**Hand-over after the visit: hotel delivery robot**

The customer rents robots to hotels and repairs them itself. Desk staff load an order, and the robot drives to the room alone, rides the lift, opens its closed cargo bay for the guest and returns to its dock. They want 2,000 a year at about 2,500 euros each to make.

**Load**
- 15 kg: 10 kg on the bay's floor and 5 kg on a removable second level.
- Two orders 140 mm high, or one bag of 250 wide, 280 deep and 330 high.
- A spilt half-litre drink must not reach the electrics.

**Guests**
- The bay opens within 3 s, and nothing swings out at the guest. A trapped hand feels at most 75 N.
- It stays locked without power, yet staff can then open it.
- Standing, it must not tip when pushed with 50 N at its top edge.
- A touch of 25 N on its front stops it.
- Emergency stop to ISO 13850.

**Building**
- At most 560 wide, 600 long and 1,000 mm high, and 55 kg empty. It turns on the spot within a 700 mm circle, for small lifts.
- 1.5 m/s on the level; ramps of 1:12; sills of 12 mm and gaps of 35 mm, driven forward. It stops from full speed within 0.6 m.
- Dry indoor halls, tile and carpet, with no markers or beacons for finding its way.

**Power**
- An 8-hour shift, then a full charge within 5 hours.
- The docks exist already: 29.4 V, 5 A, through two sprung contacts 98 mm apart and 31 mm above the floor, with an infrared beacon.

**Service**
- One technician changes a battery or a drive wheel on site with hand tools, leaving the body on.

**Design reasoning**

## What the lift and the ramp ask

I size the drive for 70 kg: the 55 kg limit plus 15 kg. On a 1:12 ramp the slope takes 57 N, rolling at 2% takes 14 N, and starting at 0.5 m/s² takes 35 N. That is 106 N, or 4.5 N m on each of two 170 mm wheels. Stopping in 0.6 m asks for 1.9 m/s².

| Choice | Taken | Alternative, and why it loses |
|---|---|---|
| Drive wheels | One pair at mid-length, four castors | Pair 170 mm further back: the front corners sweep a 900 mm circle, against 607 |
| Chassis | Two rockers | Rigid: with the front castors on a 12 mm sill, the tyres hang 7 mm in the air |
| Motors | Gearless, in the wheels | Geared, inboard: tyre and battery leave about 110 mm, and the rocker's fork takes 60 |
| Bay | Two curved sliding leaves | One hinged door over the 316 mm doorway swings as far out at the guest |
| Lidar | In an open slot between base and body | On the nose, the body hides what lies behind |

## Six wheels on the floor

Each rocker carries a hub wheel and a front castor. Its pivot is 60 mm before the axle and only 45 mm above the floor. A trailing castor touches 76 mm before the pivot, so the tyre takes 76/136 = 56% of the pivot's load, and its grip grows with the payload. A sprung wheel would keep one force, empty or full.

A 12 mm sill turns the rocker against the frame by under 7° when the tyre stands on it, and by under 5° the other way when the castor does; rubber buffers stop it at 8° and 5.5°. A cellular polyurethane spring under each rocker's tail damps the body's nod.

The hub motor gives 5 N m continuously and 12 N m at its peak. At 168 rpm the robot does 1.5 m/s. Its drum runs on a 6002 and a 6003 bearing, on a hollow axle that also takes the leads out.

## When someone leans on it

The rockers that help on sills harm at a halt. A 45 kg robot free to nod about its pivots gives way at 441 N × 60/900 = 29 N at the top edge. So a spring throws a 10 mm bolt behind each rocker's post whenever the robot stands or loses power, and a coil draws it for driving. The tipping line moves out to the castors: 441 × 136/900 = 67 N, with the mass centre over the axle. The bolt has 2.5 mm of play, so that it goes home on uneven floors.

## A bay that opens within its own outline

The doors are at the back, because face, cameras and speakers fill the front. Each leaf runs at 210 mm radius between liner and outer shell, and turns 50°. Two wheels carry it and four rollers guide it.

A worm gear motor turns a pinion in a curved rack; a belt would need guides to follow the arc. The motor's 0.28 N m gives 18 N at the door's edge. A slip clutch at 0.9 N m guards hands: 0.9/0.0135 × 184.5/210 = 59 N. The clutch also slips below the gearbox's limit of 1.5 N m. Spring-thrown bolts lock the leaves. Without power, staff take off the lid, pull the bolts' knobs and push the leaves open.

The shelf's rim holds about 0.6 litres. Behind its 10 mm sill the bay's floor is a tub of 0.8 litres.

## Materials and processes at 2,000 a year

The cost aim rules out a cast base and separate left and right moulds. Flat plates need no tooling, and several mouldings serve twice.

| Pieces | Material | Process, and what it asks |
|---|---|---|
| Chassis and deck plates | Mild steel S235, 4 mm | Laser cut; one diameter of thread for M4; the weight sits low |
| Floor and top plates | Aluminium 5052, 4 mm | Laser cut |
| Wheel carrier | Aluminium 6061 | Forged, then milled at its seats |
| Pivot fork | Aluminium 6061 | Extruded, milled and reamed |
| Motor drum and cover | Aluminium A380 | Die cast; seats turned in one chucking |
| Body shells, door leaf, liner half | ABS | Injection moulded, 3 to 3.8 mm walls, drafted; the liner half serves as floor and ceiling |
| Base shell and cover, body tray | ABS V0 | Injection moulded |
| Bumper carrier | ABS | One mould for front and rear |
| Door tracks and racks | PBT-GF30 | Injection moulded; damp hardly swells it between its screws; one mould makes all four tracks |
| Door wheels and rollers | Acetal | Injection moulded |
| Brackets | Mild steel | Laser cut and bent |

Bought in: stators, magnets, bearings, castors, door motors, solenoids, lidar, cameras, computer, display and a 25.2 V, 15 Ah battery.

## Touch, sight and the dock

A fixed rear bumper would feel nothing of a child caught behind a backing robot, so both halves of the bumper slide 4 mm, each against two springs, and free a switch at each arm. The springs are 0.46 N/mm each and shortened by 9.5 mm, so each pair pushes with 9 N at rest and 12 N at full travel. The halves end 10 mm apart, so that both can give at once.

The slot is 26 mm high. Its front supports point edge-on at the lidar, which keeps their shadows narrow. The charging strips are 55 mm wide on 98 mm centres, so the robot may dock about 25 mm off line. Their flats span 29 to 35 mm above the floor, round the dock's 31, but lie 16 mm behind the bumper's crest: whether the dock's contacts reach that far under it is to be asked of the customer.

## Leads, assembly and service

The battery lies between the rockers with the power board and both wheel drivers above it, all on one tray. The trunk and the lidar's data lead cross the slot in a 40 mm duct at the back, each with a drip loop below and a hump above. The motor leads hang in loops for the rockers' swing.

The chassis is built first, then the deck with its rockers, the hub wheels, the base shell and the battery tray. The body frame is built on the bench with its doors, bolted onto the slot's supports, and then gets liner and shells.

For a battery, six screws free the tray from below; its leads are then unplugged, and the strap with the boards comes off the pack. For a wheel, the tray comes out first to unplug the motor; then four clamp screws free the axle. Four screws free the base's front cover, which gives access to lidar and front bumper switches; the rear ones stand under the base shell, which can't lift off with the body on, and a way to them is still to be found.

## Check against the brief

| Target | Verdict |
|---|---|
| 15 kg on two levels | To be tested |
| Orders and bag | Met: 159 and 199 mm clear at the sills for 140; 374 mm without the shelf for 330; at least 282 wide for 250 and, across such a bag, 319 deep for 280 |
| Half-litre spill | Volume met on the level; seals, and a spill on a ramp, where some runs over the sill, to be tested |
| Opens in 3 s, nothing swings out | Met: 50° at 24°/s is 2.1 s |
| 75 N on a hand | 59 N worked out; clutch to be tested |
| Locked without power, staff can open | Locked by springs; pushing a leaf open against its clutch to be tested |
| 50 N at the top edge | 67 N worked out; to be tested |
| 25 N touch | Missed above the bumper, where nothing feels a touch: base cover, front shell and face need touch strips that stop the drives below 25 N and leave lidar, cameras and vents free, the gaps between strips to be tested; on the bumper 12 N from the springs, corners to be tested |
| ISO 13850 | To be tested; the latching button cuts the drives without software; whether its contacts and relays reach the standard's PL c has yet to be calculated |
| Size and turning | Met: 504 × 534 × 900 within 560 × 600 × 1,000, 607 mm circle within 700 |
| 55 kg | 45 kg estimated; to be weighed |
| 1.5 m/s, 1:12 ramp | Motors suffice at 2% rolling: 4.5 of 5 N m; a steady climb leaves 2 × 5/0.085 − 57 = 61 N for rolling, against which carpet is to be measured; grip on the ramp to be tested |
| 12 mm sills, 35 mm gaps | Wheel travel suffices; grip to be tested |
| Stop in 0.6 m | To be tested, also with the drives cut: asks for tyre friction of about 0.4 |
| Finding its way | To be tested; how it calls the lift is still to be agreed with the customer |
| 8 hours | 378 Wh/40 W = 9.4 h at an estimated mean of 40 W, without the brakes' coils; to be tested with them; below 320/378 = 85% of its capacity the pack falls short even without them, so its changing interval must be worked out |
| Charge in 5 hours | 15 Ah/5 A = 3 h plus taper; to be tested |
| On-site service | Hand tools from below, body left on; laying 45 kg over alone to be tested, on a tilting cradle that bears the weight and keeps the castors from rolling |
| 2,500 euros | Not costed; shared moulds and untooled plates serve it, but brakes, touch strips and rear switches add to the cost, and safety-rated sensors could break the target; a costing must come before release |

Trade-offs I accept, save where I name a change:
- There is no friction brake. Switched off and laden, the robot creeps down a 1:12 ramp, at an estimated 0.2 m/s. It could run into someone, so each hub wheel needs a spring-applied brake with a hand release, of 1.5 × 57 N × 0.085 m/2 = 3.6 N m to allow for wear. Its fit in the 15 mm between motor cover and rocker, which shrink to 7 at the cover's hub and beside the pivot fork, is still to be checked, and the two coils together may average only 378 Wh/8 h − 40 W = 7 W on a new pack, and less as it ages.
- Backing over sills needs more grip than driving forward, so it turns round in the lift. A slick floor may need a run-up: to climb a 12 mm sill from rest, the tyres need a friction of √(85² − 73²)/73 = 0.6. That stays open; if they fall short, their rubber or tread must change.
- The bumper suits creeping speed only. At full speed lidar and depth camera must stop the robot before a person, and map and depth camera before a stair. These stops must be built as safety functions that cut the drives even if a sensor or the computer fails; their performance level has to be worked out, and may ask for a dearer lidar and depth camera, whose fit in slot and face is then to be checked.
- When leaned on, the body nods about 1.5° before the parking bolts bear.

The model below still lacks all these changes. I won't release it before brakes, touch strips and full-speed stops are in, the costing is done and the technicians have their cradle.

design.py (build123d, millimetres) builds the pieces and their assembly, and ends with product, the parts list, where each made piece names the folder of its shop programs. Its other words: bodies: what moves as one, the first standing still; joins: how the copies of a body hold; joints: a tree, each at 0 in the pose drawn; stops: copies that meet at the end of a range; couples: gears, screws, belts and cables; followers: pushed along until they touch; rolls: how it runs on the floor; springs: their two ends; cables: drawn only; order: each copy with the way it comes from, and how far; show: about six seconds of the product at work; along: threaded on before the wire is fixed; bends: pressed aside as the other moves; carries: the load of its use; yearly: how many are made in a year; spec: the ratings, loads, sizes and flows of such a product; drives: what moves each axis; tools: tool points with their payload. Part 1 of 5:

FILE: design.py
"""Hotel delivery robot: a hub-motor base under an open lidar slot, and a cargo body with two sliding doors at the back. It drives toward -y."""
import math
from functools import cache

from build123d import *


SIDES = (-1, 1)
CORNERS = [(-1, -1), (1, -1), (-1, 1), (1, 1)]
UP = (Align.CENTER, Align.CENTER, Align.MIN)
DOWN = (Align.CENTER, Align.CENTER, Align.MAX)
CLEAR = {2: 2.4, 3: 3.4, 4: 4.5, 5: 5.5, 6: 6.6}  # clearance holes, ISO 273 medium
WALL = 3  # large mouldings
REAR_WALL = 3.8  # its melt has to run round the doorway
THIN_WALL = 2.5  # small mouldings
DRAFT = 1.5
WALL_ROOT, RIB_ROOT = WALL / 2, 0.8  # radii of the mouldings' inside corners: between walls, and at the foot of ribs and bosses
PLATE = 4  # decks: a full diameter of thread for M4
BRACKET = 3  # castor brackets and baffle
SHEET = 2  # light brackets
PILOT, BOSS = 2.8, 8  # for ST3.5 tapping screws

# Shot bolts for the rockers and the doors: a spring throws the bolt, and the coil draws it back. Lengths run from the mounting face
BOLT_CASE, BOLT_FLANGE, BOLT_PITCH, BOLT_KNOB = (25, 34), 2, 36, 4
BOLT_D, BOLT_TIP, BOLT_REACH, BOLT_STROKE = 10, (7.2, 8), 17, 10  # the tip's taper leads in, and is too slight to be cammed back
BOLT_HOLE, BOLT_PLAY = 10.2, 0.3  # the hole that the bolt passes bears its side load

# Plans: half width, nose, radius of the end, radius of the corners. A row is a height and how far the outline lies inside its plan.
BASE_PLAN = (245, 260, 750, 120)
FRONT_PLAN = (223, 240, 700, 115)
REAR_PLAN = (223, 240, 420, 150)

# Base shell
BASE_FOOT, BASE_SHOULDER, BASE_TOP = 70, 221, 234
BASE_LEAN, BASE_CHAMFER, BASE_BLEND = 5, 20, 6
BASE_TILT = math.atan2(BASE_LEAN, BASE_SHOULDER - BASE_FOOT)
ARCH_R, ARCH_HIGH, ARCH_LEAN = 252, 90, 14  # the swell over each wheel
WELL_D = 18
COVER_WELLS = [(s * x, y) for x, y in ((82, -170), (69, -205)) for s in SIDES]  # the front cover stands on them
BASE_SCREWS = [(s * x, y) for x, y in ((90, -112), (50, 205)) for s in SIDES]
BASE_SEAM, BASE_SEAM_X = -70, (98, 178)  # before this seam the shell is a cover, which slides off forward from under the body
COVER_TAB, COVER_TABS_X = (36, 16, 2), (66, 200)  # they slide under the shell's edge
CLEAT_W, CLEAT_FOOT, CLEAT_PITCH, CLEAT_DROPS = 44, 36, 24, (24, 76)  # a bracket under each side of the deck backs the seam
CAP_Z, CAP_D, CAP_T, CAP_DROP, CAP_HOLE = 161, 32, 2.5, 25, 25
CAP_FOOT, CAP_KNOB = 22, (22, 0.6)
SONAR_Y, SONAR_Z, SONAR_D = -105, 86, 16
DOCK_Y, DOCK_HEAD, DOCK_HIGH, DOCK_EYES = -231, (52, 11), 4, 32

# Bumper
BUMPER_FOOT, BUMPER_CREST, BUMPER_TOP = 36, 61, 69
BUMPER_OUT, BUMPER_GAP, BUMPER_TRAVEL = 7, 5, 4  # each bumper ends so far from the middle that both can give at once
BUMPER_ENDS = (Pos(), Rot(0, 0, 180))  # front and rear carry the same bumper
BUMPER_FLANGE, BUMPER_FLANGE_T, BUMPER_PAD_Y = 10, 3.8, -254.5
BUMPER_SCREWS = [(s * x, y) for x, y in ((46, -240), (226, -139)) for s in SIDES]
BUMPER_PIN, BUMPER_SLOTS = 5, (5.5, 5.5, 6.4, 6.4)  # the middle pair guides; the outer pair lets it swing at a corner
BUMPER_SPRING_X, BUMPER_SPRING_Z, BUMPER_SEAT_Y = 18, 58, -224
BUMPER_SPRING = dict(wire=0.6, outer=6.2, active_coils=14, free_length=40, fitted_length=BUMPER_SEAT_Y - BUMPER_PAD_Y)
SWITCH_X, SWITCH_Y = 222, -107  # a switch at each arm
BUMPER_SWITCHES = [(s * SWITCH_X, SWITCH_Y) for s in SIDES]
SWITCH_PITCH, SWITCH_T, SWITCH_HINGE, LEVER_FREE, LEVER_HELD = 9.5, 6.4, (-8.6, 7.6), 12.5, 2.7  # subminiature microswitch
FINGER, FINGER_X, FINGER_Y = (16, THIN_WALL, 18), 231.5, SWITCH_Y + 8.6  # holds the lever midway between switching (9.1) and its stop (8.3); a bump lets it go
SWITCH_PLATE, SWITCH_SLOTS, SWITCH_SETTING = (23, 30), [(s * 5, -16) for s in SIDES], 2  # each switch is slid up to its click and 0.4 on, then clamped

# Charging contacts
NOSE_W, NOSE_Y, NOSE_DEEP, NOSE_FOOT, NOSE_HIGH = 188, -250, 23, 28, 7.5
NOSE_BLOCKS = [(-86, 16), (0, 40), (86, 16)]
NOSE_STEM = (52, -197)
NOSE_SCREWS = [(s * 19, -207) for s in SIDES]
SEAT_SCREWS = [(s * 8, -205) for s in SIDES]  # the bumper's bracket has screws of its own
CONTACT_X, CONTACT_W, CONTACT_T, CONTACT_PITCH = 49, 55, 1, 32
CONTACT_SCREW_Y, CONTACT_DEEP, TAG_Y, TAG_W, TAG_H = -241, 15, -232, 6, 7  # the lead is soldered to a tag of the contact itself
NOSE_STAIRS, STAIR_HOLE = [(s * 84, -238) for s in SIDES], 6  # stair sensors before the castors
CHASSIS_STAIRS = [(s * x, y) for x, y in ((218, -158), (72, 230)) for s in SIDES]  # and before the tyres, and behind

# Chassis
CHASSIS_Z, CHASSIS_INSET = 40, 8.5  # at the end of its travel the bumper lies on the plate's edge
CHASSIS_TOP = CHASSIS_Z + PLATE
DECK_Z, DECK_INSET = 192, 15
DECK_TOP = DECK_Z + PLATE
POST_D, POSTS = 16, [(sx * 201, sy * 103) for sx, sy in CORNERS] + [(s * 52, -188) for s in SIDES]
WHEEL_BAY = (172, 86, 13)  # inner edge, half length and corner of each wheel's opening
AXLE_WAY = (108, -83, 23)  # inner edge and ends: the pivot's fork reaches into it, and axle and clamp come out downward through it
TRAY_WAY, BATTERY_TRAY = (150, 250), (192, 292)  # battery, fuses and base boards come out downward on their tray
LEAD_WAY, TRAY_TAB = (70, 150), (100, 172)  # width and end of the notch for the pack's lead, and of the tab that shuts it
GUARD_T, GUARD_W = 1.5, 6  # the rubber on that notch's edge
BATTERY_TRAY_SCREWS = [(sx * 86, sy * 95) for sx, sy in CORNERS] + [(0, -136), (0, 162)]
NOSE_WAY, NOSE_WAY_D = (0, -232), 14  # for the leads of contacts and stair sensors
BUTTON_Y, BUTTON_TAB, BUTTON_D = -234, 44, 19  # power button behind the cap
DECK_WAY = (-62, -142)  # for the leads of lidar and dock receiver
DUCT_AT, DUCT_D, DUCT_WALL = (0, 165), 40, 2  # the trunk's way across the slot; it lies behind the boards, over which the deck is closed
DUCT_LEADS = [(7, 3.5), (4, -4.5)]  # trunk and lidar lead: across, and how far beside the duct's middle
LIDAR_Y, LIDAR_D, LIDAR_TOP = -139, 72, 258
LIDAR_PITCH = 62
SUPPORT_L, SUPPORT_T, SUPPORT_PITCH, SUPPORT_TURN = 60, 12, 34, 15  # the front blades point at the lidar
SUPPORTS = [Location((s * x, y), s * turn) for x, y, turn in ((136, -176, -SUPPORT_TURN), (120, 95, SUPPORT_TURN)) for s in SIDES]

# Castors
CASTOR_X, CASTOR_Y, CASTOR_HOLE, CASTOR_TURN = 143, 160, 134, 10
CASTOR_D, CASTOR_W, CASTOR_H, CASTOR_TRAIL, CASTOR_PLATE, CASTOR_PITCH = 75, 25, 100, 24, (60, 60), (48, 48)
HAT_SPAN, HAT_L, HAT_W, HAT_PITCH, CLINCH_HOLE = 84, 130, 68, (114, 44), 8.7  # the rear castors hang from the deck
CASTORS = [Location((sx * CASTOR_X, sy * CASTOR_Y), -sx * CASTOR_TURN * (sy > 0)) for sx, sy in CORNERS]
REAR_CASTORS = CASTORS[2:]

# Hub motor, along its own z from the tyre's middle outward
TRACK, WHEEL_D, TYRE_W, SIPES = 410, 170, 46, 24
AXLE_Z = WHEEL_D / 2
DRUM_R, DRUM_BORE, DRUM_FLOOR, DRUM_OUT, DRUM_HUB_R = 66, 124, 18.5, 22.5, 22
MOUTH_Z, FLANGE_R, FLANGE_T, HUB_SCREW_R, HUB_SCREWS = -TYRE_W / 2, 75, 7, 69.5, 6
COVER_T, COVER_HUB_R, COVER_END, SPIGOT = 4, 22, -35, 3
INNER_BEARING, INNER_BEARING_Z = (17, 35, 10, 22.8), -26  # 6003-2RS: bore, outside, width, inner ring
OUTER_BEARING, OUTER_BEARING_Z = (15, 32, 9, 20.4), 8.5  # 6002-2RS
COVER_SEAT, DRUM_SEAT = INNER_BEARING[1] - 0.02, OUTER_BEARING[1] - 0.02  # N7, as the outer rings turn under the load
SEAL = (17, 30, 7)  # DIN 3760
AXLE_END, AXLE_BORE, AXLE_FLAT, COLLAR_D, COLLAR_END, LEAD_HOLE = -82, 10, 7, 22, -4, 9
SEAT_D, SEAT_FLAT, CLIP_Z, CLIP_GROOVE, CLIP_T = 20, 9, 5, 19, 1.2  # stator seat, DIN 471 circlip
SEAT_FIT, SEAT_END = SEAT_D + 0.03, OUTER_BEARING_Z - 0.6  # r6 for the stator; a wave washer takes up the bearings' end play
STATOR_D, STACK, STACK_Z, SLOTS, MAGNETS = 110, 22, -12, 27, 30

# Suspension: on each side a rocker carries the hub wheel and the front castor. The tyres bear half of the weight, payload included.
# The pivot lies low, so that braking and backing take little load off the tyres. A cellular spring under each rocker's tail damps the body's nod;
# at a halt a parking bolt stands behind each rocker's post, and the robot is rigid out to its front castors
PIVOT_Y, PIVOT_Z, PIVOT_D, ROCK = -60, 45, 12, (-8, 5.5)  # from the tyre on a 15 mm sill to the castor on an 18 mm step
CARRIER_L, CARRIER_TOP, CHORD, WEB_W, LUG_R = 40, 170, 12, 30, 14
PARK_PLAY = 2.5  # the parking bolt goes home and comes out unloaded, with the tyres sunk under the payload and on an uneven floor
PARK_Z, PARK_Y, PARK_FACE, PARK_R = 140, PIVOT_Y - BOLT_D / 2 - PARK_PLAY, 8, 7.5  # the flat on the post that meets the parking bolt
ROCKER_SPRING, ROCKER_SPRING_Y = (20, 35, 6, 12), 42  # across, free height, stud, its length; 8 N/mm
FORGE_DRAFT, FORGE_ROUND, FACE_STOCK, EDGE_STOCK = 3, 5, 1, 2
AXLE_SEAT = INNER_BEARING[0] + 0.06
CLAMP_W, CLAMP_T, CLAMP_PITCH, CLAMP_GAP = 42, 8, (24, 28), 0.5
BUSH = (14, 12, 20, 1)  # outside, length, flange, its thickness
ARM_T, ARM_W, ARM_END, ARM_SCREWS = 8, 68, -83, [(s * 10, y) for y in (-119, -92) for s in SIDES]
ARM_TOP = CASTOR_H + ARM_T
BUFFER, BUFFERS_Y = (20, 15, 6, 18), (PIVOT_Y + 52, PIVOT_Y - 72)  # across, high, stud, its length; they meet the deck
FORK_GAP, FORK_WALL, FORK_L, FORK_H = CARRIER_L + 2 * BUSH[3] + 0.5, 7, 44, DECK_Z - PIVOT_Z + LUG_R
FORK_RIB, FORK_CORE, FORK_ROOT = (5, 9), 18, 5.5  # two ribs along the inner cheek, the extrusion's hollow, and the corners of the milled gap
FORK_W, FORK_BORE = FORK_GAP + 2 * FORK_WALL, PIVOT_D + 0.02
FORK_SCREWS, FORK_DOWELS = [(s * 13, s * 15) for s in SIDES], [(-s * 13, s * 15) for s in SIDES]
DOWEL_D, DOWEL_L, DOWEL_SEAT, DOWEL_HOLE = 4, 12, 3.98, 4.1  # two in each fork's head set the wheel's toe
TIE_Z, TIE_PITCH, TIE_FOOT, TIE_HOLES = 70, (14, FORK_L - FORK_RIB[1]), 28, [(-19, y) for y in (-14, 0, 14)]  # an angle ties each fork's foot to the chassis
PIVOT_GROOVE, PIVOT_END, SMALL_CLIP_T = 11.5, 2.75, 1  # DIN 471 circlips
ROCKERS = [Pos(s * CASTOR_X, 0) for s in SIDES]

# Battery and boards
BATTERY, BATTERY_LEAD, PAD_T, PAD_GAP = (140, 200, 75), (0, 45), 3, 2
STRAP_T, STRAP_W, STRAP_FOOT, STRAP_LIP, STRAP_PITCH = 1.5, 132, 21, (150, 16), (90, 226)
STRAP_SLOT = 24  # open to the foot, so that the strap comes down over the pack's lead
STRAP_TOP = CHASSIS_Z + BATTERY[2] + PAD_GAP + STRAP_T
BOARD_T, STANDOFF_H, STANDOFF_D, BOARD_EDGE = 1.6, 10, 4.2, 5
POWER_BOARD, POWER_AT = (130, 104), (0, -46)
DRIVER_BOARD, DRIVER_APRON, DRIVERS_AT = (64, 88), -20, [Location((s * 33, 54), 180) for s in SIDES]  # the apron, for the brake relays, overhangs the pack at the back
POWER_APRON, POWER_PROP = -12, (0, -47)  # the power board runs on along y for the sensors' sockets, with a fifth screw among them
DOOR_BOARD, DOOR_BOARD_AT = (90, 80), (62, -70)
COMPUTER, COMPUTER_AT = (110, 100), (-62, -70)
# The keyed upright sockets on each board
POWER_PLUGS = dict(battery=(-46, 42), thermistor=(-58, 18), right_drive=(-22, 42), trunk=(0, 26), left_drive=(22, 42), can=(47, 44), charge=(-46, -44), button=(-26, -44), lidar=(58, 24),
                   right_bumper=(-12, -45), left_bumper=(10, -45), right_rear_bumper=(-58, 34), left_rear_bumper=(58, 34), dock=(46, -57), right_sonar=(35, -45), left_sonar=(48, -45), right_park=(16, -10), left_park=(25, -10),
                   **{f"stair_{k}": (11 * k - 24, -57) for k in range(6)})
DRIVER_PLUGS = dict(supply=(-12, 36), can=(12, 37), motor=(-8, -36), sensors=(14, -37))
DOOR_PLUGS = dict(trunk=(0, -32), voice=(13, -33), right_speaker=(21, -33), left_speaker=(29, -33), computer=(-26, -32), right_motor=(-25, 32), ends=(0, 32), left_motor=(25, 32), stop=(37, 14), fan=(37, -14),
                  right_lock=(-23, -22.5), left_lock=(-14, -22.5))

# Body
TRAY_FOOT, TRAY_KNEE, TRAY_CREST, TRAY_TOP = 260, 275, 286, 291
TRAY_CHAMFER, TRAY_OUT = 20, 3
TRAY_SCREWS = [(s * x, y) for x, y in ((70, -160), (172, -70), (60, 165)) for s in SIDES]
TRAY_RIB_Z, TRAY_COLLAR, DRAINS, DRAIN_D = 271.6, (1.8, 8), [(s * 105, 170) for s in SIDES], 6  # what is spilt leaves at the back
SHELL_FOOT, SHOULDER_Z, SHOULDER_R, SHELL_TOP, SHELL_LEAN = 283, 846, 56, 888, 7
LAP, LAP_PLAY = 3, 0.3  # the shells' side seam
SEAM_FINGERS, SEAM_FINGER = (350, 450, 550, 650), (2.2, 3, 8)  # they trap the front shell's tongue: thick, high, and reach past the seam
STAY_X, STAYS_Y, STAY_W, STAY_FOOT, STAY_PITCH = 194, (-88, -66), 28, 22, 14  # a stay backs each side just before the seam
VENT_Z, VENT_PITCH, VENT_ROW, VENT_COLUMNS, VENTS = 341, 12, 5.5, 26, [(2.4, 4), (2.6, 4.5), (3.2, 5), (2.6, 4.5), (2.4, 4)]
OUTLET_Z, OUTLET_X, OUTLET, OUTLET_PITCH, OUTLETS = 822, 88, (3, 28), 9, 8  # warm air leaves at the back
FLOOR_Z, FLOOR_INSET, ROOF_INSET = 275, 7, 11
FLOOR_TOP = FLOOR_Z + PLATE
UPRIGHT, UPRIGHT_L, UPRIGHT_CORE = 20, 468, 4.2  # 20 x 20 profile with 6 mm slots
ROOF_Z = FLOOR_TOP + UPRIGHT_L
ROOF_TOP = ROOF_Z + PLATE
RISER_AT, GROMMET_D = (-96, -186), 22  # the trunk's way through the top plate, and its hole in each plate
HANGER_W, HANGER_T, HANGER_UP, HANGER_REACH = 20, 2.5, 22, 24  # shell brackets
HANGERS = [Location((s * x, y, ROOF_TOP), turn) for x, y, turn in ((120, -207, 0), (165, -188, 0), (50, 215, 180), (150, 182, 180)) for s in SIDES]
STOP_Z, STOP_Y, STOP_HOLE, STOP_TRAVEL = 780, 233, 22.5, 4  # 22 mm emergency stop
BAFFLE_Y, BAFFLE_W, BAFFLE_H, BAFFLE_SCREWS = -204, 212, 98, [(s * 44, -186) for s in SIDES]
SPEAKER_X, SPEAKER_W, SPEAKER_CUT, SPEAKER_PITCH = 72, 52, 48, 42
FAN, FAN_T, FAN_BORE, FAN_PITCH = 60, 15, 57, 50
FAN_WAY_Z, FAN_WAY_D = FLOOR_TOP + 18, 10  # for the fan's lead

# Doors, about an upright axis; angles count from straight behind
DOOR_Y, DOOR_R, DOOR_FOOT, DOOR_H = 18, 210, 292, 438
DOOR_MID, DOOR_HALF, DOOR_SWING, DOOR_FLANGE_R, DOOR_FLANGE_T = 30.3, 28, 50, 192, 3.5
DOORWAY_W, DOORWAY_H, DOORWAY_R, DOOR_GAP = 316, 398, 16, 2
ROLLER_R, ROLLER_SPREAD, ROLLER_D, ROLLER_FLANGE, ROLLER_L, PIN_D, PIN_L = 199, 22, 14, (19, 1.5), 5.8, 6, 6  # they only guide: the flanges run clear of the track
ROLLER_HUB = (9, 0.3)
DOOR_WHEEL, DOOR_WHEEL_SPREAD, WHEEL_PIN = (30, 3), 11, (5, 8)  # two under each leaf's centre of mass carry it on the groove's floor
DOOR_WHEEL_Z = FLOOR_TOP + THIN_WALL + DOOR_WHEEL[0] / 2
PIN_WASHER, WHEEL_BOSS = (12, 4.3, 1), (DOOR_R - 4.5, 4.6)  # an ISO 7093 washer under each pin's shoulder and nut, which takes 0.8 N m; radius and length of a wheel pin's boss
RAIL_H, RAIL_PLAY, RAIL_EARS = 10, 0.4, [(182, -20), (216, 0), (182, 20)]
KEEPER, KEEPER_WALLS, KEEPER_H = (42, 11), (4, 2), 10  # a wall on each rack, round its magnet; the lock's bolt drops behind it
LOCK_AT = DOOR_MID + math.degrees(math.asin((KEEPER[0] / 2 + BOLT_PLAY + BOLT_D / 2) / ROLLER_R))
DOOR_BUFFER, BUFFER_PAST, RAIL_PAST = (10, 8, 4, 10), 3.3, 7  # a leaf runs in at the tracks' open ends, which buffers then close
MODULE, RACK_TEETH, PINION_TEETH, GEAR_FACE, BACKLASH, RACK_WEB = 1.5, 246, 18, 7, 0.25, 3
PINION_R, PINION_AT = MODULE * (RACK_TEETH - PINION_TEETH) / 2, DOOR_MID + DOOR_SWING / 2
DOOR_RATIO = RACK_TEETH / PINION_TEETH
RACK_R = ROLLER_R + PIN_WASHER[0] / 2 + 1
MOTOR_HOLES = [(x, s * 9) for x in (-25, 8) for s in SIDES]  # 46 x 32 worm gear motor
MOTOR_SHAFT, MOTOR_FLAT = 6, 5.5
# Slip clutch, from the pinion's underside: a disc spring of 240 N presses the pinion on a friction washer. It slips at 0.9 N m, 60 N at the door's edge
PINION_BORE, HUB_BORE, HUB_SPIGOT, HUB_COLLAR, HUB_FOOT, HUB_TOP, SET_SCREW_Z, SET_SCREW_L = 10.03, 6.02, 10, 22, -3.5, 15, 11.5, 8
FRICTION_T, DISC_SPRING, DISC_FITTED, HUB_GROOVE = 1, (20, 10.2, 0.5, 1.15), 0.75, 9.6  # DIN 2093 C 20: outside, bore, thickness, free height; DIN 471 circlip
END_SWITCH, END_SWITCH_HOLE = (12, 22, 5.5), -12
DOOR_TOP = DOOR_FOOT + DOOR_H
LEAF_SEAT, DOOR_MAGNET = 0.1, (6, 10)  # the flanges' draft at the roller pins; the magnet that the end switches sense
BAY_Z = (FLOOR_TOP + ROOF_Z) / 2
UPRIGHTS = [(s * 170, y) for y in (-150, DOOR_Y) for s in SIDES]
DOOR_POST_D, DOOR_POSTS = 10, [(s * 171, 165) for s in SIDES]  # beside the doorway, outside the leaves: they carry the top plate's rear and keep the tracks apart
DOOR_POST_TAP = (4, 9, 3.3, 12)  # thread and tap drill, each with its depth

# Cargo bay
BAY_HALF, BAY_BACK, BAY_CORNER, BAY_LEAN, BAY_R = 149, -152, 24, 4, 204
FOOT_H, FOOT_D, FOOT_T, FOOT_HOLE, LEDGE, LEDGE_H = 34, 14, 4, 5, 5, 28  # the shelf lies well below the halves' joint
LINER_FEET = [(s * x, y) for x, y in ((122, -95), (122, 20), (70, 150)) for s in SIDES]
LINER_GAP, LINER_SEAL = 1.6, (2, 12, 1.2)  # a T strip seals the joint: its stem, squeezed by a fifth, and its flange, high and thick
LINER_PROP, LINER_RIM = (0, 40), (UPRIGHT_L - LINER_GAP) / 2
VESTIGE_HOLE = 8  # in floor and top plate, for what is left of the sprue under the liner's prop
SILL_H, SEAL_WASHER = 10, (9, 4, 2)  # behind its sill the floor is a tub of 0.8 litres, sealed under its screws
CATCH_Y, CATCH_L, CATCH_H = 116, 3, 3  # a tooth on each ledge stands in a notch of the shelf, which is lifted over it to come out
SHELF_H, SHELF_RIM, SHELF_RIB, MAT_T = 10, 6, 1.8, 1.5  # the shelf's rim holds 0.6 litres; more runs down inside the tub

# Face
FACE_W, FACE_FOOT, FACE_CORNER, FACE_Y, FACE_BACK = 134, 645, 22, -250, -206
FACE_ROUND, FACE_BROW, FACE_RIM, FACE_DISH = 5, 13, 8, 1.5
RECESS_Y = FACE_BACK + 1  # the recess's floor lies so far behind the panel that its rounded corner clears the rim
FACE_FLARE = 10  # the shell's corners round off where the face meets the top
FACE_SCREWS, FACE_SEAT_Y, FACE_WELL = [(s * 55, z) for z in (680, 790) for s in SIDES], -232, 16
EYE_Z, RING_D, RING_BORE, RING_T, LENS_D = 809, 41, 20, 2, 14
RING_GATE_R, RING_GROOVE = 15, (3.6, 0.5)  # a groove behind the ring takes its gate's vestige and spare glue
EYE_PITCH, EYE_BOARD_Y = 28, -232
WINDOW_Z, WINDOW, WINDOW_CORNER, WINDOW_T = 846, (112, 54), 20, 1
GRILLE_Z, GRILLE_PITCH, GRILLE_SLOT, GRILLE_ROWS = 728, (11, 6), (7.5, 1.8), (2, 3, 3, 3, 2)
VOICE_D, SPRUE_HOLE = 36, (12, 668)
DEPTH_TILT, DEPTH_KNEE, DEPTH_REACH, DEPTH_PITCH = 30, (-198, 842), 24, 45  # depth camera and its mast
MAST_W, MAST_SCREWS = 64, [(s * 20, -178) for s in SIDES]

# Top
HEIGHT, LID_TOP, LID_INSET = 900, 891, 26
ISLAND, ISLAND_Y, ISLAND_CORNER = (316, 300), -35, 60
SCREEN, SCREEN_Y = (176, 112), -35
LID_POST_D, LID_POST_L, LID_POSTS = 10, 129, [(s * 140, y) for y in (-135, 60) for s in SIDES]
PLUG_HOLE, PLUG_HEAD = 10, (13, 1.5)  # flush plugs over the lid's screws
ANTENNAS = [(-150, -40), (150, -40), (0, 160)]


# ---------------------------------------------------------------- outlines and skins

def half_edges(plan, inset, z, way, past=0, draft=DRAFT):
    """Side, corner, end, corner and side of the front (way -1) or the back (1). The sides lean in by the draft, and start past the middle by past."""
    half, nose, r_end, r_corner = plan
    out = Vector(1, 0).rotate(Axis.Z, draft)
    along, hub = Vector(-out.Y, out.X), Vector(0, nose - r_end)
    across = half * out.X - r_corner - out.dot(hub)
    centre = hub + out * across + along * math.sqrt((r_end - r_corner) ** 2 - across ** 2)
    onward, r = (centre - hub).normalized(), r_corner - inset
    spots = [Vector(half - inset / out.X, 0) - along * (past / out.X), centre + out * r, centre + (out + onward).normalized() * r, centre + onward * r]
    right, left = ([Vector(s * p.X, way * p.Y, z) for p in spots] for s in (1, -1))
    return [Edge.make_line(*right[:2]), Edge.make_three_point_arc(*right[1:]), Edge.make_three_point_arc(right[3], (0, way * (nose - inset), z), left[3]),
            Edge.make_three_point_arc(*left[:0:-1]), Edge.make_line(left[1], left[0])]


def half_outline(plan, inset, z, way, past=0, draft=DRAFT):
    edges = half_edges(plan, inset, z, way, past, draft)
    return Wire([*edges, Edge.make_line(edges[-1] @ 1, edges[0] @ 0)])


def base_outline(inset, z=0):
    return Wire(half_edges(BASE_PLAN, inset, z, -1) + half_edges(BASE_PLAN, inset, z, 1))


def body_outline(inset, z=0):
    return Wire(half_edges(FRONT_PLAN, inset, z, -1) + half_edges(REAR_PLAN, inset, z, 1))


def bumper_outline(inset, z=0):
    return half_outline(BASE_PLAN, inset, z, -1, -BUMPER_GAP)


def stacked(outline, rows):
    """A solid through an outline at each row of height and inset."""
    return Solid.make_loft([outline(inset, z) for z, inset in rows], ruled=True)


def slab(y0, y1, reach=1000):
    """All that lies between two upright planes across the robot."""
    return Solid.make_box(2 * reach, y1 - y0, 2 * reach, Plane((-reach, y0, -reach / 20)))


def peg(at, way, d, length, draft=1):
    """A round boss or core pin, d across where it starts, that narrows along way."""
    return Solid.make_cone(d / 2, d / 2 - length * math.tan(math.radians(draft)), length, Plane(at, z_dir=way))


def well(at, d, deep, r):
    """A hollow post's form, d across at its mouth, going down to a floor with an edge of radius r."""
    with BuildPart() as form:
        add(peg(at, (0, 0, -1), d, deep, 2))
        fillet(form.edges().sort_by(Axis.Z)[0], r)
    return form.part


def inside_corners(part, where=lambda edge: True):
    """The edges at which two faces of a piece meet in a sharp inside corner."""
    sides, corners = {}, []
    for face in part.faces():
        for edge in filter(where, face.edges()):
            sides.setdefault(edge, []).append(face.normal_at(edge @ 0.5))
    for edge, normals in sides.items():
        if normals[0].get_angle(normals[-1]) > 30 and part.is_inside(edge @ 0.5 + (normals[0] - normals[-1]) * 0.05):
            corners.append(edge)
    return corners


def level(*heights):
    """Picks the edges that lie flat at one of these heights."""
    return lambda edge: any(all(abs((edge @ u).Z - z) < 0.01 for u in (0, 0.5, 1)) for z in heights)


def frontal(y):
    """The plane that faces forward at y, with x across and its own y upward."""
    return Plane((0, y, 0), (1, 0, 0), (0, -1, 0))


@cache
def base_form(wall):
    """The base shell, filled, and shrunk by wall; a shrunk one runs on below the rim."""
    below, bevel = 20 * bool(wall), math.tan(math.atan2(BASE_CHAMFER - BASE_LEAN, BASE_TOP - BASE_SHOULDER) / 2)
    lean = BASE_LEAN / (BASE_SHOULDER - BASE_FOOT)
    rows = [(BASE_FOOT - below, wall - lean * below), (BASE_SHOULDER - wall * bevel, BASE_LEAN + wall - lean * wall * bevel), (BASE_TOP - wall, BASE_CHAMFER + wall * bevel)]
    with BuildPart() as form:
        add(stacked(lambda inset, z: half_outline(BASE_PLAN, inset, z, 1), rows))
        fillet(form.edges().filter_by(lambda e: e.bounding_box().size.Z < 1 and e.center().Z > DECK_Z and e.center().Y > 1), BASE_BLEND - wall)
        mirror(about=Plane.XZ)
        with Locations((0, 0, BASE_FOOT - below)):
            Cone(ARCH_R - wall + below * ARCH_LEAN / ARCH_HIGH, ARCH_R - wall - ARCH_LEAN, ARCH_HIGH + below, align=UP, rotation=(0, 0, 90))
        add([well((x, y, BASE_TOP + 1), WELL_D + 2 * wall, BASE_TOP + 1 - DECK_TOP - WALL + wall, WALL_ROOT + wall) for x, y in COVER_WELLS + BASE_SCREWS], mode=Mode.SUBTRACT)
    return form.part


def on_base_nose(z):
    """A place on the front of the base shell, with z pointing out of the wall."""
    return Location((0, -BASE_PLAN[1] + (z - BASE_FOOT) * math.tan(BASE_TILT), z), (90 - math.degrees(BASE_TILT), 0, 0))


@cache
def shell_form(way, wall, past=0, over=False):
    """Half of the body, filled, and shrunk by wall; over lets it run on beyond foot and top."""
    plan, below = (FRONT_PLAN if way < 0 else REAR_PLAN), 15 * over
    r, lean = SHOULDER_R - wall, SHELL_LEAN / (SHOULDER_Z - SHELL_FOOT)
    sweep_to = math.radians(70) if over else math.asin((SHELL_TOP - SHOULDER_Z) / r)
    rows = [(SHOULDER_Z + r * math.sin(sweep_to * k / 5), SHELL_LEAN + SHOULDER_R - r * math.cos(sweep_to * k / 5)) for k in range(6)]
    shoulder = Solid.make_loft([half_outline(plan, inset, z, way, past) for z, inset in rows])
    foot = (SHELL_FOOT - below, wall - lean * below)
    flank = [(foot[0] + (rows[0][0] - foot[0]) * k / 2, foot[1] + (rows[0][1] - foot[1]) * k / 2) for k in range(3)]
    return shoulder.fuse(Solid.make_loft([half_outline(plan, inset, z, way, past) for z, inset in flank]))


def face_outline(y, inset, top):
    """The outline of the face panel at y."""
    half, foot, r = FACE_W / 2 - inset, FACE_FOOT + inset, FACE_CORNER - inset
    with BuildSketch(frontal(y)) as outline:
        with Locations((0, (foot + top) / 2)):
            Rectangle(2 * half, top - foot)
        fillet(outline.vertices().group_by(Axis.Y)[0], r)
    return outline.sketch.face().outer_wire()


@cache
def face_recess(wall):
    """The recess for the face panel, with four hollow posts for its screws, grown by wall."""
    lean = 60 * math.tan(math.radians(1))
    with BuildPart() as recess:
        add(Solid.make_loft([face_outline(RECESS_Y + wall, -0.3 - wall, HEIGHT + 10), face_outline(RECESS_Y + wall - 60, -0.3 - wall - lean, HEIGHT + 10)], ruled=True))
        add([peg((x, RECESS_Y + WALL + 1, z), (0, -1, 0), FACE_WELL - 2 * wall, RECESS_Y + WALL + 1 - FACE_SEAT_Y - wall) for x, z in FACE_SCREWS], mode=Mode.SUBTRACT)
        fillet(recess.faces().sort_by(Axis.Y)[-1].edges().filter_by(lambda e: e.center().Z < HEIGHT), WALL_ROOT + wall)
    return recess.part


@cache
def face_form(wall):
    """The face panel, filled, and shrunk by wall: drafted sides, a round edge and a broad round brow."""
    lean, turns = math.tan(math.radians(0.6)), [k * math.pi / 8 for k in range(5)]
    nose = FACE_Y + (wall + FACE_DISH * wall / THIN_WALL)
    deep, side = FACE_BROW - wall, FACE_ROUND - wall
    start = wall + (FACE_BACK - nose - deep) * lean
    rows = [(nose + deep * (1 - math.sin(a)), start + side * (1 - math.cos(a)) + deep * math.sin(a) * lean, start + (FACE_BROW - 3 - wall) * (1 - math.cos(a)) + deep * math.sin(a) * lean) for a in turns]
    back = (FACE_BACK + 5 * bool(wall), wall - 5 * bool(wall) * lean, wall - 5 * bool(wall) * lean)
    sections = [face_outline(y, inset, SHELL_TOP - drop) for y, inset, drop in (back, *rows)]
    return Solid.make_loft(sections[1:]).fuse(Solid.make_loft(sections[:2], ruled=True))


@cache
def doorway(wall):
    """The opening in the rear shell, grown by wall."""
    with BuildPart() as way:
        with BuildSketch(frontal(DOOR_Y + DOOR_R / 2)):
            with Locations((0, BAY_Z)):
                RectangleRounded(DOORWAY_W + 2 * wall, DOORWAY_H + 2 * wall, DOORWAY_R + wall)
        extrude(amount=-DOOR_R, taper=-1)
    return way.part


def door_drum(r):
    return Solid.make_cylinder(r, HEIGHT, Plane((0, DOOR_Y, 0), x_dir=(0, -1, 0)))


def tray_form(wall):
    """The body tray, filled to a little above its top, and shrunk by wall."""
    return stacked(body_outline, [(TRAY_FOOT + wall, TRAY_CHAMFER + wall / 3), (TRAY_KNEE + wall / 2, wall - TRAY_OUT + 0.5), (TRAY_TOP + 4, wall - TRAY_OUT - 0.2)])


def bay_outline(inset, z=0):
    """The cargo bay's plan, running on through the doorway."""
    with BuildSketch(Plane.XY.offset(z)) as outline:
        with Locations((0, BAY_BACK + inset)):
            Rectangle(2 * (BAY_HALF - inset), 2 * DOOR_R, align=(Align.CENTER, Align.MIN))
        fillet(outline.vertices().group_by(Axis.Y)[0], BAY_CORNER - inset)
    return outline.sketch.face().outer_wire()


def walled(edge):
    """Picks the bay's edges that lie before its open end."""
    return edge.center().Y < DOOR_R


@cache
def liner_form(wall):
    """The room in one half of the liner, grown by wall, with the shelf's ledge and the hollow feet."""
    floor, step = FOOT_H + WALL - wall, UPRIGHT_L / 2 - LEDGE_H - wall
    with BuildPart() as form:
        add(stacked(bay_outline, [(floor, BAY_LEAN + 4 - wall / 2), (floor + 4 + wall / 2, BAY_LEAN - wall), (step, -wall)]))
        fillet(form.edges().filter_by(level(floor, floor + 4 + wall / 2)).filter_by(walled), WALL_ROOT + wall)
        with BuildPart() as mouth:
            add(stacked(bay_outline, [(step, -LEDGE - wall), (LINER_RIM + 5 * (wall < WALL), -LEDGE - wall - 0.3)]))
            fillet(mouth.edges().filter_by(level(step)).filter_by(walled), WALL_ROOT + wall / 2)
        add([well((x, y, FOOT_H + WALL + 1), FOOT_D + 2 * wall, FOOT_H + WALL + 1 - FOOT_T * (1 - wall / WALL), RIB_ROOT + wall / 2) for x, y in (*LINER_FEET, LINER_PROP)])
    return form.part


def bay_reach(r):
    """All that lies before the doors' axis, or within r of it."""
    return door_drum(r).fuse(slab(-DOOR_R, DOOR_Y, DOOR_R * 2))


def lid_form(wall):
    """The screen bezel, filled, and shrunk by wall."""
    with BuildPart() as form:
        with BuildSketch(Plane.XY.offset(LID_TOP - wall)):
            with Locations((0, ISLAND_Y)):
                RectangleRounded(ISLAND[0] - 2 * wall, ISLAND[1] - 2 * wall, ISLAND_CORNER - wall)
        extrude(amount=HEIGHT - LID_TOP, taper=8)
        fillet(form.edges().group_by(Axis.Z)[-1], 4 - wall)
    return form.part


def round_doors(r, angle, z=0):
    """A place at r from the doors' axis, turned by angle toward +x, with its y pointing outward."""
    return Pos(0, DOOR_Y, z) * Rot(0, 0, -angle) * Pos(0, r)


def polar(r, angle):
    return r * math.sin(math.radians(angle)), r * math.cos(math.radians(angle))


def spots(places):
    return [(p.position.X, p.position.Y) for p in places]


def grid(at, pitch):
    return [(at[0] + sx * pitch[0] / 2, at[1] + sy * pitch[1] / 2) for sx, sy in CORNERS]


def board_holes(size, at=(0, 0)):
    return grid(at, (size[0] - 2 * BOARD_EDGE, size[1] - 2 * BOARD_EDGE))


def discs(places, d):
    return [Face(Wire.make_circle(d / 2, Plane((x, y, 0)))) for x, y in places]


def castor_ways():
    return discs(spots(CASTORS), CASTOR_HOLE)


def on_forks(holes):
    return spots(rocker * Pos(x, PIVOT_Y + y) for rocker in ROCKERS for x, y in holes)


def bent_section(points, t):
    """The section of a strip t thick along a middle line, bent with an inside radius of t."""
    ways = [(Vector(b) - Vector(a)).normalized() for a, b in zip(points, points[1:])]
    flanks = []
    for side in SIDES:
        edges, last = [], Vector(points[0]) + Vector(-ways[0].Y, ways[0].X) * (side * t / 2)
        for corner, a, b in zip(points[1:], ways, ways[1:]):
            turn = math.atan2(a.cross(b).Z, a.dot(b))
            hand = math.copysign(1, turn)
            before, after = Vector(-a.Y, a.X) * hand, Vector(-b.Y, b.X) * hand
            centre, r = Vector(corner) - a * (1.5 * t * math.tan(abs(turn) / 2)) + before * (1.5 * t), 1.5 * t - hand * side * t / 2
            edges += [Edge.make_line(last, centre - before * r), Edge.make_three_point_arc(centre - before * r, centre - (before + after).normalized() * r, centre - after * r)]
            last = centre - after * r
        flanks.append([*edges, Edge.make_line(last, Vector(points[-1]) + Vector(-ways[-1].Y, ways[-1].X) * (side * t / 2))])
    return Face(Wire([*flanks[0], Edge.make_line(flanks[0][-1] @ 1, flanks[1][-1] @ 1), *flanks[1], Edge.make_line(flanks[1][0] @ 0, flanks[0][0] @ 0)]))


def tooth_flanks(teeth, radii, thick, turn=0):
    """Both involute flanks of one tooth on +y, thick at the pitch circle, as three points each from root to tip."""
    pitch = MODULE * teeth / 2
    base = pitch * math.cos(math.radians(20))
    involute = lambda r: math.tan(math.acos(min(base / r, 1))) - math.acos(min(base / r, 1))
    half = lambda r: math.degrees(thick / 2 / pitch + involute(pitch) - involute(r))
    return [[polar(r, turn + s * half(r)) for r in radii] for s in SIDES]


SUPPORT_SCREWS = spots(place * Pos(s * SUPPORT_PITCH / 2, 0) for place in SUPPORTS for s in SIDES)
HAT_SCREWS = spots(place * Pos(x, y) for place in REAR_CASTORS for x, y in grid((0, 0), HAT_PITCH))
SWITCH_SCREWS = [(x + s * SWITCH_PITCH / 2, y) for x, y in BUMPER_SWITCHES for s in SIDES]
SETTING_SCREWS = [(x + dx, y + dy) for x, y in BUMPER_SWITCHES for dx, dy in SWITCH_SLOTS]
BUMPER_TAPS = [(s * x, s * y) for s in SIDES for x, y in SETTING_SCREWS + BUMPER_SCREWS + SEAT_SCREWS]  # at both ends
CONTACT_SCREWS = [(s * CONTACT_X + k * CONTACT_PITCH / 2, CONTACT_SCREW_Y) for s in SIDES for k in SIDES]
BASE_STANDOFFS = board_holes(POWER_BOARD, POWER_AT) + spots([Pos(POWER_AT) * Pos(POWER_PROP)]) + [p for at in spots(DRIVERS_AT) for p in board_holes(DRIVER_BOARD, at)]
TOP_STANDOFFS = board_holes(DOOR_BOARD, DOOR_BOARD_AT) + board_holes(COMPUTER, COMPUTER_AT)
RAIL_HALF = ROLLER_SPREAD + DOOR_SWING / 2
RAILS = [round_doors(0, s * PINION_AT) for s in SIDES]
RAIL_BUFFERS = [polar(ROLLER_R, s * (RAIL_HALF + BUFFER_PAST)) for s in SIDES]
DOOR_BUFFERS = spots(rail * Pos(x, y) for rail in RAILS for x, y in RAIL_BUFFERS)
STAY_HOLES = [(s * STAY_PITCH / 2, 7 - STAY_FOOT) for s in SIDES]
STAYS = [Location((s * (STAY_X + y * math.tan(math.radians(DRAFT))), y, FLOOR_TOP), 90 - s * 90) for s, y in zip(SIDES, STAYS_Y)]
STAY_SCREWS = spots(stay * Pos(x, y) for stay in STAYS for x, y in STAY_HOLES)
RAIL_SCREWS = spots(rail * Pos(*polar(r, angle)) for rail in RAILS for r, angle in RAIL_EARS)
MOTORS = [round_doors(PINION_R, s * PINION_AT, ROOF_TOP) * Rot(0, 0, 90) * Rot(180, 0, 0) for s in SIDES]
MOTOR_SCREWS = spots(motor * Pos(x, y) for motor in MOTORS for x, y in MOTOR_HOLES)
END_SWITCHES = [round_doors(ROLLER_R, s * angle, ROOF_TOP) for s in SIDES for angle in (DOOR_MID, DOOR_MID + DOOR_SWING)]
END_SWITCH_SCREWS = spots(place * Pos(0, END_SWITCH_HOLE) for place in END_SWITCHES)
HANGER_SCREWS = spots(place * Pos(0, HANGER_REACH) for place in HANGERS)
SHELL_BOSSES = [place * Location((0, 0, HANGER_UP), (-90, 0, 0)) for place in HANGERS]
DEPTH_SEAT = Location((0, *DEPTH_KNEE), (90 + DEPTH_TILT, 0, 0)) * Pos(0, DEPTH_REACH, SHEET / 2)
SONAR_X = BASE_PLAN[0] + SONAR_Y * math.tan(math.radians(DRAFT)) - BASE_LEAN * (SONAR_Z - BASE_FOOT) / (BASE_SHOULDER - BASE_FOOT)
SONARS = [Location((s * SONAR_X, SONAR_Y, SONAR_Z), (0, s * 90, 0)) for s in SIDES]
CLEAT_X = BASE_PLAN[0] + BASE_SEAM * math.tan(math.radians(DRAFT)) - WALL - (DECK_Z - BASE_FOOT) * math.tan(BASE_TILT)
CLEATS = [Location((s * CLEAT_X, BASE_SEAM, DECK_Z), 90 - s * (90 + DRAFT)) for s in SIDES]
CLEAT_FACE = Rot(0, 90 - math.degrees(BASE_TILT), 0)  # x runs down the wall, and z out of it
CLEAT_SEATS = [CLEAT_FACE * Pos(drop, s * CLEAT_PITCH / 2) for s in SIDES for drop in CLEAT_DROPS]
CLEAT_HOLES = [(8 - CLEAT_FOOT, s * CLEAT_PITCH / 2) for s in SIDES]
CLEAT_SCREWS = spots(cleat * Pos(x, y) for cleat in CLEATS for x, y in CLEAT_HOLES)
FORKS = [rocker * Location((0, PIVOT_Y, DECK_Z), 90 - s * 90) for s, rocker in zip(SIDES, ROCKERS)]
TIES = [fork * Pos(-FORK_W / 2 - FORK_RIB[0], 0, CHASSIS_TOP - DECK_Z) for fork in FORKS]
TIE_SCREWS = spots(tie * Pos(x, y) for tie in TIES for x, y in TIE_HOLES)
TIE_SEATS = [Location((-FORK_W / 2 - FORK_RIB[0], y, z), (0, -90, 0)) for z, y in grid((TIE_Z - DECK_Z, 0), TIE_PITCH)]
PARK_SEAT = Location((-FORK_W / 2, 0, PARK_Z - DECK_Z), (0, 90, 0))
BOLT_HOLES = [(s * BOLT_PITCH / 2, 0) for s in SIDES]
LOCKS = [round_doors(ROLLER_R, s * LOCK_AT, ROOF_TOP) * Rot(0, 0, 90) * Rot(180, 0, 0) for s in SIDES]
LOCK_SCREWS = spots(lock * Pos(x, y) for lock in LOCKS for x, y in BOLT_HOLES)
LOCK_WAYS = [polar(ROLLER_R, s * (PINION_AT - LOCK_AT)) for s in SIDES]


# ---------------------------------------------------------------- base

def lead_way(grow):
    """The notch for the pack's lead, behind the tray's opening."""
    with BuildSketch() as notch:
        with Locations((0, TRAY_WAY[1] / 2)):
            Rectangle(LEAD_WAY[0] + 2 * grow, LEAD_WAY[1] + grow - TRAY_WAY[1] / 2, align=(Align.CENTER, Align.MIN))
        fillet(notch.vertices().group_by(Axis.Y)[-1], 15 + grow)
    return notch.sketch.face()

def make_chassis_plate():
    edge, half, corner = WHEEL_BAY
    with BuildPart() as plate:
        with BuildSketch():
            add(Face(base_outline(CHASSIS_INSET)))
            with PolarLocations(edge, 2):
                Polygon((0, corner - half), (corner, -half), (80, -half), (80, half), (corner, half), (0, half - corner), align=None, mode=Mode.SUBTRACT)
            with Locations(*[(s * (AXLE_WAY[0] + 40), AXLE_WAY[1]) for s in SIDES]):
                RectangleRounded(80, AXLE_WAY[2] - AXLE_WAY[1], 3, align=(Align.CENTER, Align.MIN), mode=Mode.SUBTRACT)
            with PolarLocations(0, 2):  # for the bumper at each end
                with Locations(*[(s * FINGER_X, FINGER_Y - 2) for s in SIDES]):  # room for its fingers
                    RectangleRounded(FINGER[0] + 4, 30, 2, align=(Align.CENTER, Align.MIN), mode=Mode.SUBTRACT)
                with Locations((0, BUMPER_PAD_Y + BUMPER_TRAVEL + 0.1)):  # the flat that stops its pad
                    Rectangle(120, 10, align=(Align.CENTER, Align.MAX), mode=Mode.SUBTRACT)
            RectangleRounded(*TRAY_WAY, 6, mode=Mode.SUBTRACT)
            add(lead_way(0), mode=Mode.SUBTRACT)
            add(castor_ways() + discs([NOSE_WAY], NOSE_WAY_D) + discs(CHASSIS_STAIRS, STAIR_HOLE), mode=Mode.SUBTRACT)
            add(discs(POSTS, CLEAR[6]) + discs(NOSE_SCREWS + TIE_SCREWS, CLEAR[4]), mode=Mode.SUBTRACT)
            add(discs(BATTERY_TRAY_SCREWS + BUMPER_TAPS, 4), mode=Mode.SUBTRACT)  # tapped
        extrude(amount=PLATE)
    return plate.part


def make_battery_tray():
    with BuildPart() as tray:
        with BuildSketch():
            Rectangle(*BATTERY_TRAY)
            RectangleRounded(*TRAY_TAB, 6, align=(Align.CENTER, Align.MIN))
            with Locations((0, PIVOT_Y)), GridLocations(BATTERY_TRAY[0], 0, 2, 1):  # clear of the ties' screws
                RectangleRounded(20, FORK_L, 3, mode=Mode.SUBTRACT)
            add(castor_ways() + discs(BATTERY_TRAY_SCREWS, CLEAR[4]), mode=Mode.SUBTRACT)
            add(discs(grid((0, 0), STRAP_PITCH), 4), mode=Mode.SUBTRACT)  # tapped
        extrude(amount=PLATE)
    return tray.part


def make_deck_plate():
    root = BUTTON_Y + 4 * PLATE
    with BuildPart() as deck:
        with BuildSketch():
            add(Face(base_outline(DECK_INSET)))
            with Locations((0, root)):  # reliefs beside the button's tab
                Rectangle(BUTTON_TAB + 8, 60, align=(Align.CENTER, Align.MAX), mode=Mode.SUBTRACT)
            add(discs([DUCT_AT, DECK_WAY], GROMMET_D) + discs(POSTS + on_forks(FORK_SCREWS) + SUPPORT_SCREWS, CLEAR[6]) + discs(on_forks(FORK_DOWELS), DOWEL_HOLE), mode=Mode.SUBTRACT)
            add(discs(grid((0, LIDAR_Y), (LIDAR_PITCH, LIDAR_PITCH)), CLEAR[3]), mode=Mode.SUBTRACT)
            add(discs(BASE_SCREWS + HAT_SCREWS + CLEAT_SCREWS, 4), mode=Mode.SUBTRACT)  # tapped
        extrude(amount=PLATE)
        with BuildSketch(Plane.YZ):
            add(bent_section([(root, PLATE / 2), (BUTTON_Y + PLATE / 2, PLATE / 2), (BUTTON_Y + PLATE / 2, CAP_Z - DECK_Z - 18)], PLATE))
        extrude(amount=BUTTON_TAB / 2, both=True)
        with Locations(frontal(BUTTON_Y) * Pos(0, CAP_Z - DECK_Z)):
            Hole(BUTTON_D / 2 + 0.1, 2 * PLATE)
    return deck.part


def tapped_bar(d, length, thread, deep):
    """A round bar on z = 0, chamfered and tapped at both ends."""
    core = thread - {4: 0.7, 6: 1}[thread]
    with BuildPart() as bar:
        Cylinder(d / 2, length, align=UP)
        chamfer(bar.edges().filter_by(GeomType.CIRCLE), 0.5)
        with Locations(Pos(0, 0, length), Rot(180, 0, 0)):
            Cylinder(thread / 2, deep, align=DOWN, mode=Mode.SUBTRACT)
            Cylinder(core / 2, deep + 4, align=DOWN, mode=Mode.SUBTRACT)
    return bar.part


def make_deck_post():
    return tapped_bar(POST_D, DECK_Z - CHASSIS_TOP, 6, 15)


def make_castor_bracket():
    low, high = BRACKET / 2, DECK_Z - CASTOR_H - BRACKET / 2
    with BuildPart() as hat:
        with BuildSketch(Plane.XZ):
            add(bent_section([(-HAT_L / 2, low), (-HAT_SPAN / 2, low), (-HAT_SPAN / 2, high), (HAT_SPAN / 2, high), (HAT_SPAN / 2, low), (HAT_L / 2, low)], BRACKET))
        extrude(amount=HAT_W / 2, both=True)
        with GridLocations(*HAT_PITCH, 2, 2):
            Hole(CLEAR[4] / 2)
        with GridLocations(*CASTOR_PITCH, 2, 2):
            Hole(CLINCH_HOLE / 2)
    return hat.part


def make_battery_strap():
    t, top = STRAP_T, STRAP_TOP - CHASSIS_Z - STRAP_T / 2
    leg, lip = BATTERY[1] / 2 + 0.5 + t / 2, BATTERY[0] / 2 + 0.5 + t / 2
    with BuildPart() as strap:
        with BuildSketch(Plane.YZ):
            add(bent_section([(-leg - STRAP_FOOT, t / 2), (-leg, t / 2), (-leg, top), (leg, top), (leg, t / 2), (leg + STRAP_FOOT, t / 2)], t))
        extrude(amount=STRAP_W / 2, both=True)
        with BuildSketch(Plane.XZ):  # lips that hold the pack sideways
            add(bent_section([(-lip, top - STRAP_LIP[1]), (-lip, top), (lip, top), (lip, top - STRAP_LIP[1])], t))
        extrude(amount=STRAP_LIP[0] / 2, both=True)
        with GridLocations(*STRAP_PITCH, 2, 2):
            Hole(CLEAR[4] / 2)
        with Locations(*BASE_STANDOFFS):
            Hole(STANDOFF_D / 2)
        with BuildSketch(frontal(leg - t)):  # the way for the pack's lead
            with Locations((BATTERY_LEAD[0], 0)):
                SlotCenterToCenter(2 * BATTERY_LEAD[1], STRAP_SLOT, rotation=90)
        extrude(amount=-STRAP_FOOT - t, mode=Mode.SUBTRACT)
    return strap.part


def make_battery_pad():  # the strap squeezes it by a third
    with BuildPart() as pad:
        with BuildSketch():
            RectangleRounded(BATTERY[0] - 40, BATTERY[1] - 40, 8)
        extrude(amount=PAD_T)
    return pad.part


CLAMP_ROOF, SEAT_Z, SEAT_MOUTH = AXLE_Z - AXLE_FLAT + CLAMP_GAP, AXLE_Z - (AXLE_SEAT - INNER_BEARING[0]) / 2, AXLE_SEAT / 2 + 0.8
CLAMP_SEAT_Y = -CLAMP_W / 2 - 2


def carrier_forging():
    """The rocker as forged, with stock on its cheeks, its top, and the seats of arm, axle and parking bolt."""
    front, back, under, low = PIVOT_Y - WEB_W / 2, PIVOT_Y + WEB_W / 2, CARRIER_TOP - CHORD, PIVOT_Z - LUG_R
    heel, horn, nose, tail, r = BUFFERS_Y[0] + 13, BUFFERS_Y[1] - 13, ARM_SCREWS[0][1] - 10, ROCKER_SPRING_Y + 14, AXLE_SEAT / 2 - EDGE_STOCK
    top, arm, foot, post = CARRIER_TOP + EDGE_STOCK, ARM_TOP - EDGE_STOCK, CLAMP_ROOF - EDGE_STOCK, PARK_Y + EDGE_STOCK
    with BuildPart() as forging:
        with BuildSketch(Plane.YZ) as side:
            Polygon((tail, foot), (tail, CLAMP_ROOF + CHORD), (CLAMP_W / 2 + CHORD, CLAMP_ROOF + CHORD), (CLAMP_W / 2, ARM_TOP), (back, ARM_TOP), (post, ARM_TOP + CHORD), (post, under), (heel, under),
                    (heel, top), (horn, top), (horn, under), (post - WEB_W, under), (post - WEB_W, ARM_TOP + 2 * CHORD), (post - WEB_W - CHORD, ARM_TOP + CHORD), (nose, ARM_TOP + CHORD), (nose, arm),
                    (front, arm), (front, low), (back, low), (back, PIVOT_Z + CHORD), (CLAMP_SEAT_Y - FORGE_ROUND, foot), align=None)
            fillet(side.vertices().filter_by(lambda v: v.Y > PIVOT_Z), FORGE_ROUND)
            fillet(side.vertices().group_by(Axis.Y)[0], LUG_R)
            with Locations((0, SEAT_Z - r)):
                SlotCenterToCenter(2 * r, 2 * r, rotation=90, mode=Mode.SUBTRACT)
            fillet(side.vertices().filter_by(lambda v: abs(v.X) < r + 1 and v.Y < foot + 1), 3)
        extrude(amount=CARRIER_L / 2 + FACE_STOCK, both=True, taper=FORGE_DRAFT)
    return forging.part


def make_wheel_carrier():  # the rocker
    with BuildPart() as carrier:
        add(carrier_forging())
        with BuildSketch(Plane.YZ):  # what the mill leaves
            with Locations((PIVOT_Y, 0)):
                Rectangle(2 * CASTOR_Y, CARRIER_TOP, align=(Align.CENTER, Align.MIN))
            with Locations((ARM_END + 1, ARM_TOP)):  # the arm's seat
                Rectangle(CASTOR_Y, ARM_T, align=Align.MAX, mode=Mode.SUBTRACT)
            with Locations((CLAMP_SEAT_Y, CLAMP_ROOF)):  # the seat of clamp and spring
                Rectangle(CASTOR_Y, CLAMP_T, align=(Align.MIN, Align.MAX), mode=Mode.SUBTRACT)
            with Locations((PARK_Y + PARK_R, PARK_Z)):  # the parking bolt's flat
                SlotCenterToCenter(PARK_FACE, 2 * PARK_R, rotation=90, mode=Mode.SUBTRACT)
            with Locations((0, SEAT_Z - AXLE_SEAT / 2)):
                SlotCenterToCenter(AXLE_SEAT, AXLE_SEAT, rotation=90, mode=Mode.SUBTRACT)
            Polygon((-SEAT_MOUTH, CLAMP_ROOF), (SEAT_MOUTH, CLAMP_ROOF), (0, CLAMP_ROOF + SEAT_MOUTH), align=None, mode=Mode.SUBTRACT)  # lead-in
        extrude(amount=CARRIER_L / 2, both=True, mode=Mode.INTERSECT)
        with Locations(*[Location((s * CARRIER_L / 2, PIVOT_Y, PIVOT_Z), (0, s * 90, 0)) for s in SIDES]):  # reamed through
            CounterSinkHole(BUSH[0] / 2, BUSH[0] / 2 + 0.5, CARRIER_L / 2, 90)
        with Locations((0, 0, CLAMP_ROOF)), GridLocations(*CLAMP_PITCH, 2, 2):  # tapped
            Cylinder(5 / 2, 13, align=UP, mode=Mode.SUBTRACT)
            Cylinder(4.2 / 2, 16, align=UP, mode=Mode.SUBTRACT)
        with Locations(*[(x, y, ARM_TOP) for x, y in ARM_SCREWS]):  # tapped
            Cylinder(6 / 2, CHORD + 2, align=UP, mode=Mode.SUBTRACT)
            Cylinder(5 / 2, CHORD + 5, align=UP, mode=Mode.SUBTRACT)
        with Locations(*[(0, y, CARRIER_TOP) for y in BUFFERS_Y]):  # tapped
            Cylinder(BUFFER[2] / 2, CHORD, align=DOWN, mode=Mode.SUBTRACT)
        with Locations((0, ROCKER_SPRING_Y, CLAMP_ROOF)):  # tapped
            Cylinder(ROCKER_SPRING[2] / 2, CHORD, align=UP, mode=Mode.SUBTRACT)
    return carrier.part


def make_castor_arm():
    with BuildPart() as arm:
        with BuildSketch() as outline:
            with Locations((0, -CASTOR_Y)):
                Rectangle(ARM_W, ARM_W)
                Rectangle(CARRIER_L - 2, CASTOR_Y + ARM_END, align=(Align.CENTER, Align.MIN))
            fillet(outline.vertices(), 6)
            add(discs(ARM_SCREWS, CLEAR[6]), mode=Mode.SUBTRACT)
            add(discs(grid((0, -CASTOR_Y), CASTOR_PITCH), 6), mode=Mode.SUBTRACT)  # tapped
        extrude(amount=ARM_T)
    return arm.part


def fork_section():
    """The pivot fork's extrusion, seen from above."""
    with BuildSketch() as section:
        Rectangle(FORK_W, FORK_L)
        with Locations((-(FORK_W + FORK_RIB[0]) / 2, 0)), GridLocations(0, TIE_PITCH[1], 1, 2):
            Rectangle(*FORK_RIB)
        Rectangle(FORK_GAP - FACE_STOCK, FORK_CORE, mode=Mode.SUBTRACT)
        fillet(section.vertices(), 0.5)
    return section.sketch.face()


def make_pivot_fork():  # it hangs from the deck, and the rocker swings between its cheeks
    with BuildPart() as fork:
        extrude(fork_section(), amount=FORK_H, dir=(0, 0, -1))
        with BuildSketch(Plane.XZ):
            with Locations((0, -CHORD)):
                RectangleRounded(FORK_GAP, FORK_H, FORK_ROOT, align=(Align.CENTER, Align.MAX))
        extrude(amount=FORK_L / 2, both=True, mode=Mode.SUBTRACT)
        with Locations(*[Location((s * FORK_W / 2, 0, PIVOT_Z - DECK_Z), (0, s * 90, 0)) for s in SIDES]):  # reamed in line
            CounterSinkHole(FORK_BORE / 2, FORK_BORE / 2 + 0.3, FORK_W / 2, 90)
        with Locations(*FORK_SCREWS):  # tapped
            Hole(6 / 2, CHORD + FORK_ROOT)
        with Locations(*FORK_DOWELS):
            Hole(DOWEL_SEAT / 2, CHORD + FORK_ROOT)
        with Locations(*TIE_SEATS):  # tapped
            Hole(4 / 2, FORK_RIB[0] + FORK_WALL)
        with Locations(PARK_SEAT):
            Hole(BOLT_HOLE / 2, FORK_WALL)
            with Locations(*BOLT_HOLES):  # tapped
                Hole(4 / 2, FORK_WALL)
    return fork.part


def make_fork_tie():  # its back, on x = 0, lies on the fork's ribs
    high = TIE_Z - CHASSIS_TOP
    with BuildPart() as tie:
        with BuildSketch(Plane.XZ):
            add(bent_section([(-TIE_FOOT, PLATE / 2), (-PLATE / 2, PLATE / 2), (-PLATE / 2, high + TIE_PITCH[0])], PLATE))
        extrude(amount=FORK_L / 2 + PLATE, both=True)
        with Locations(*TIE_HOLES):  # tapped
            Hole(4 / 2)
        with Locations(Location((0, 0, high), (0, 90, 0))), GridLocations(*TIE_PITCH, 2, 2):
            Hole(CLEAR[4] / 2)
    return tie.part
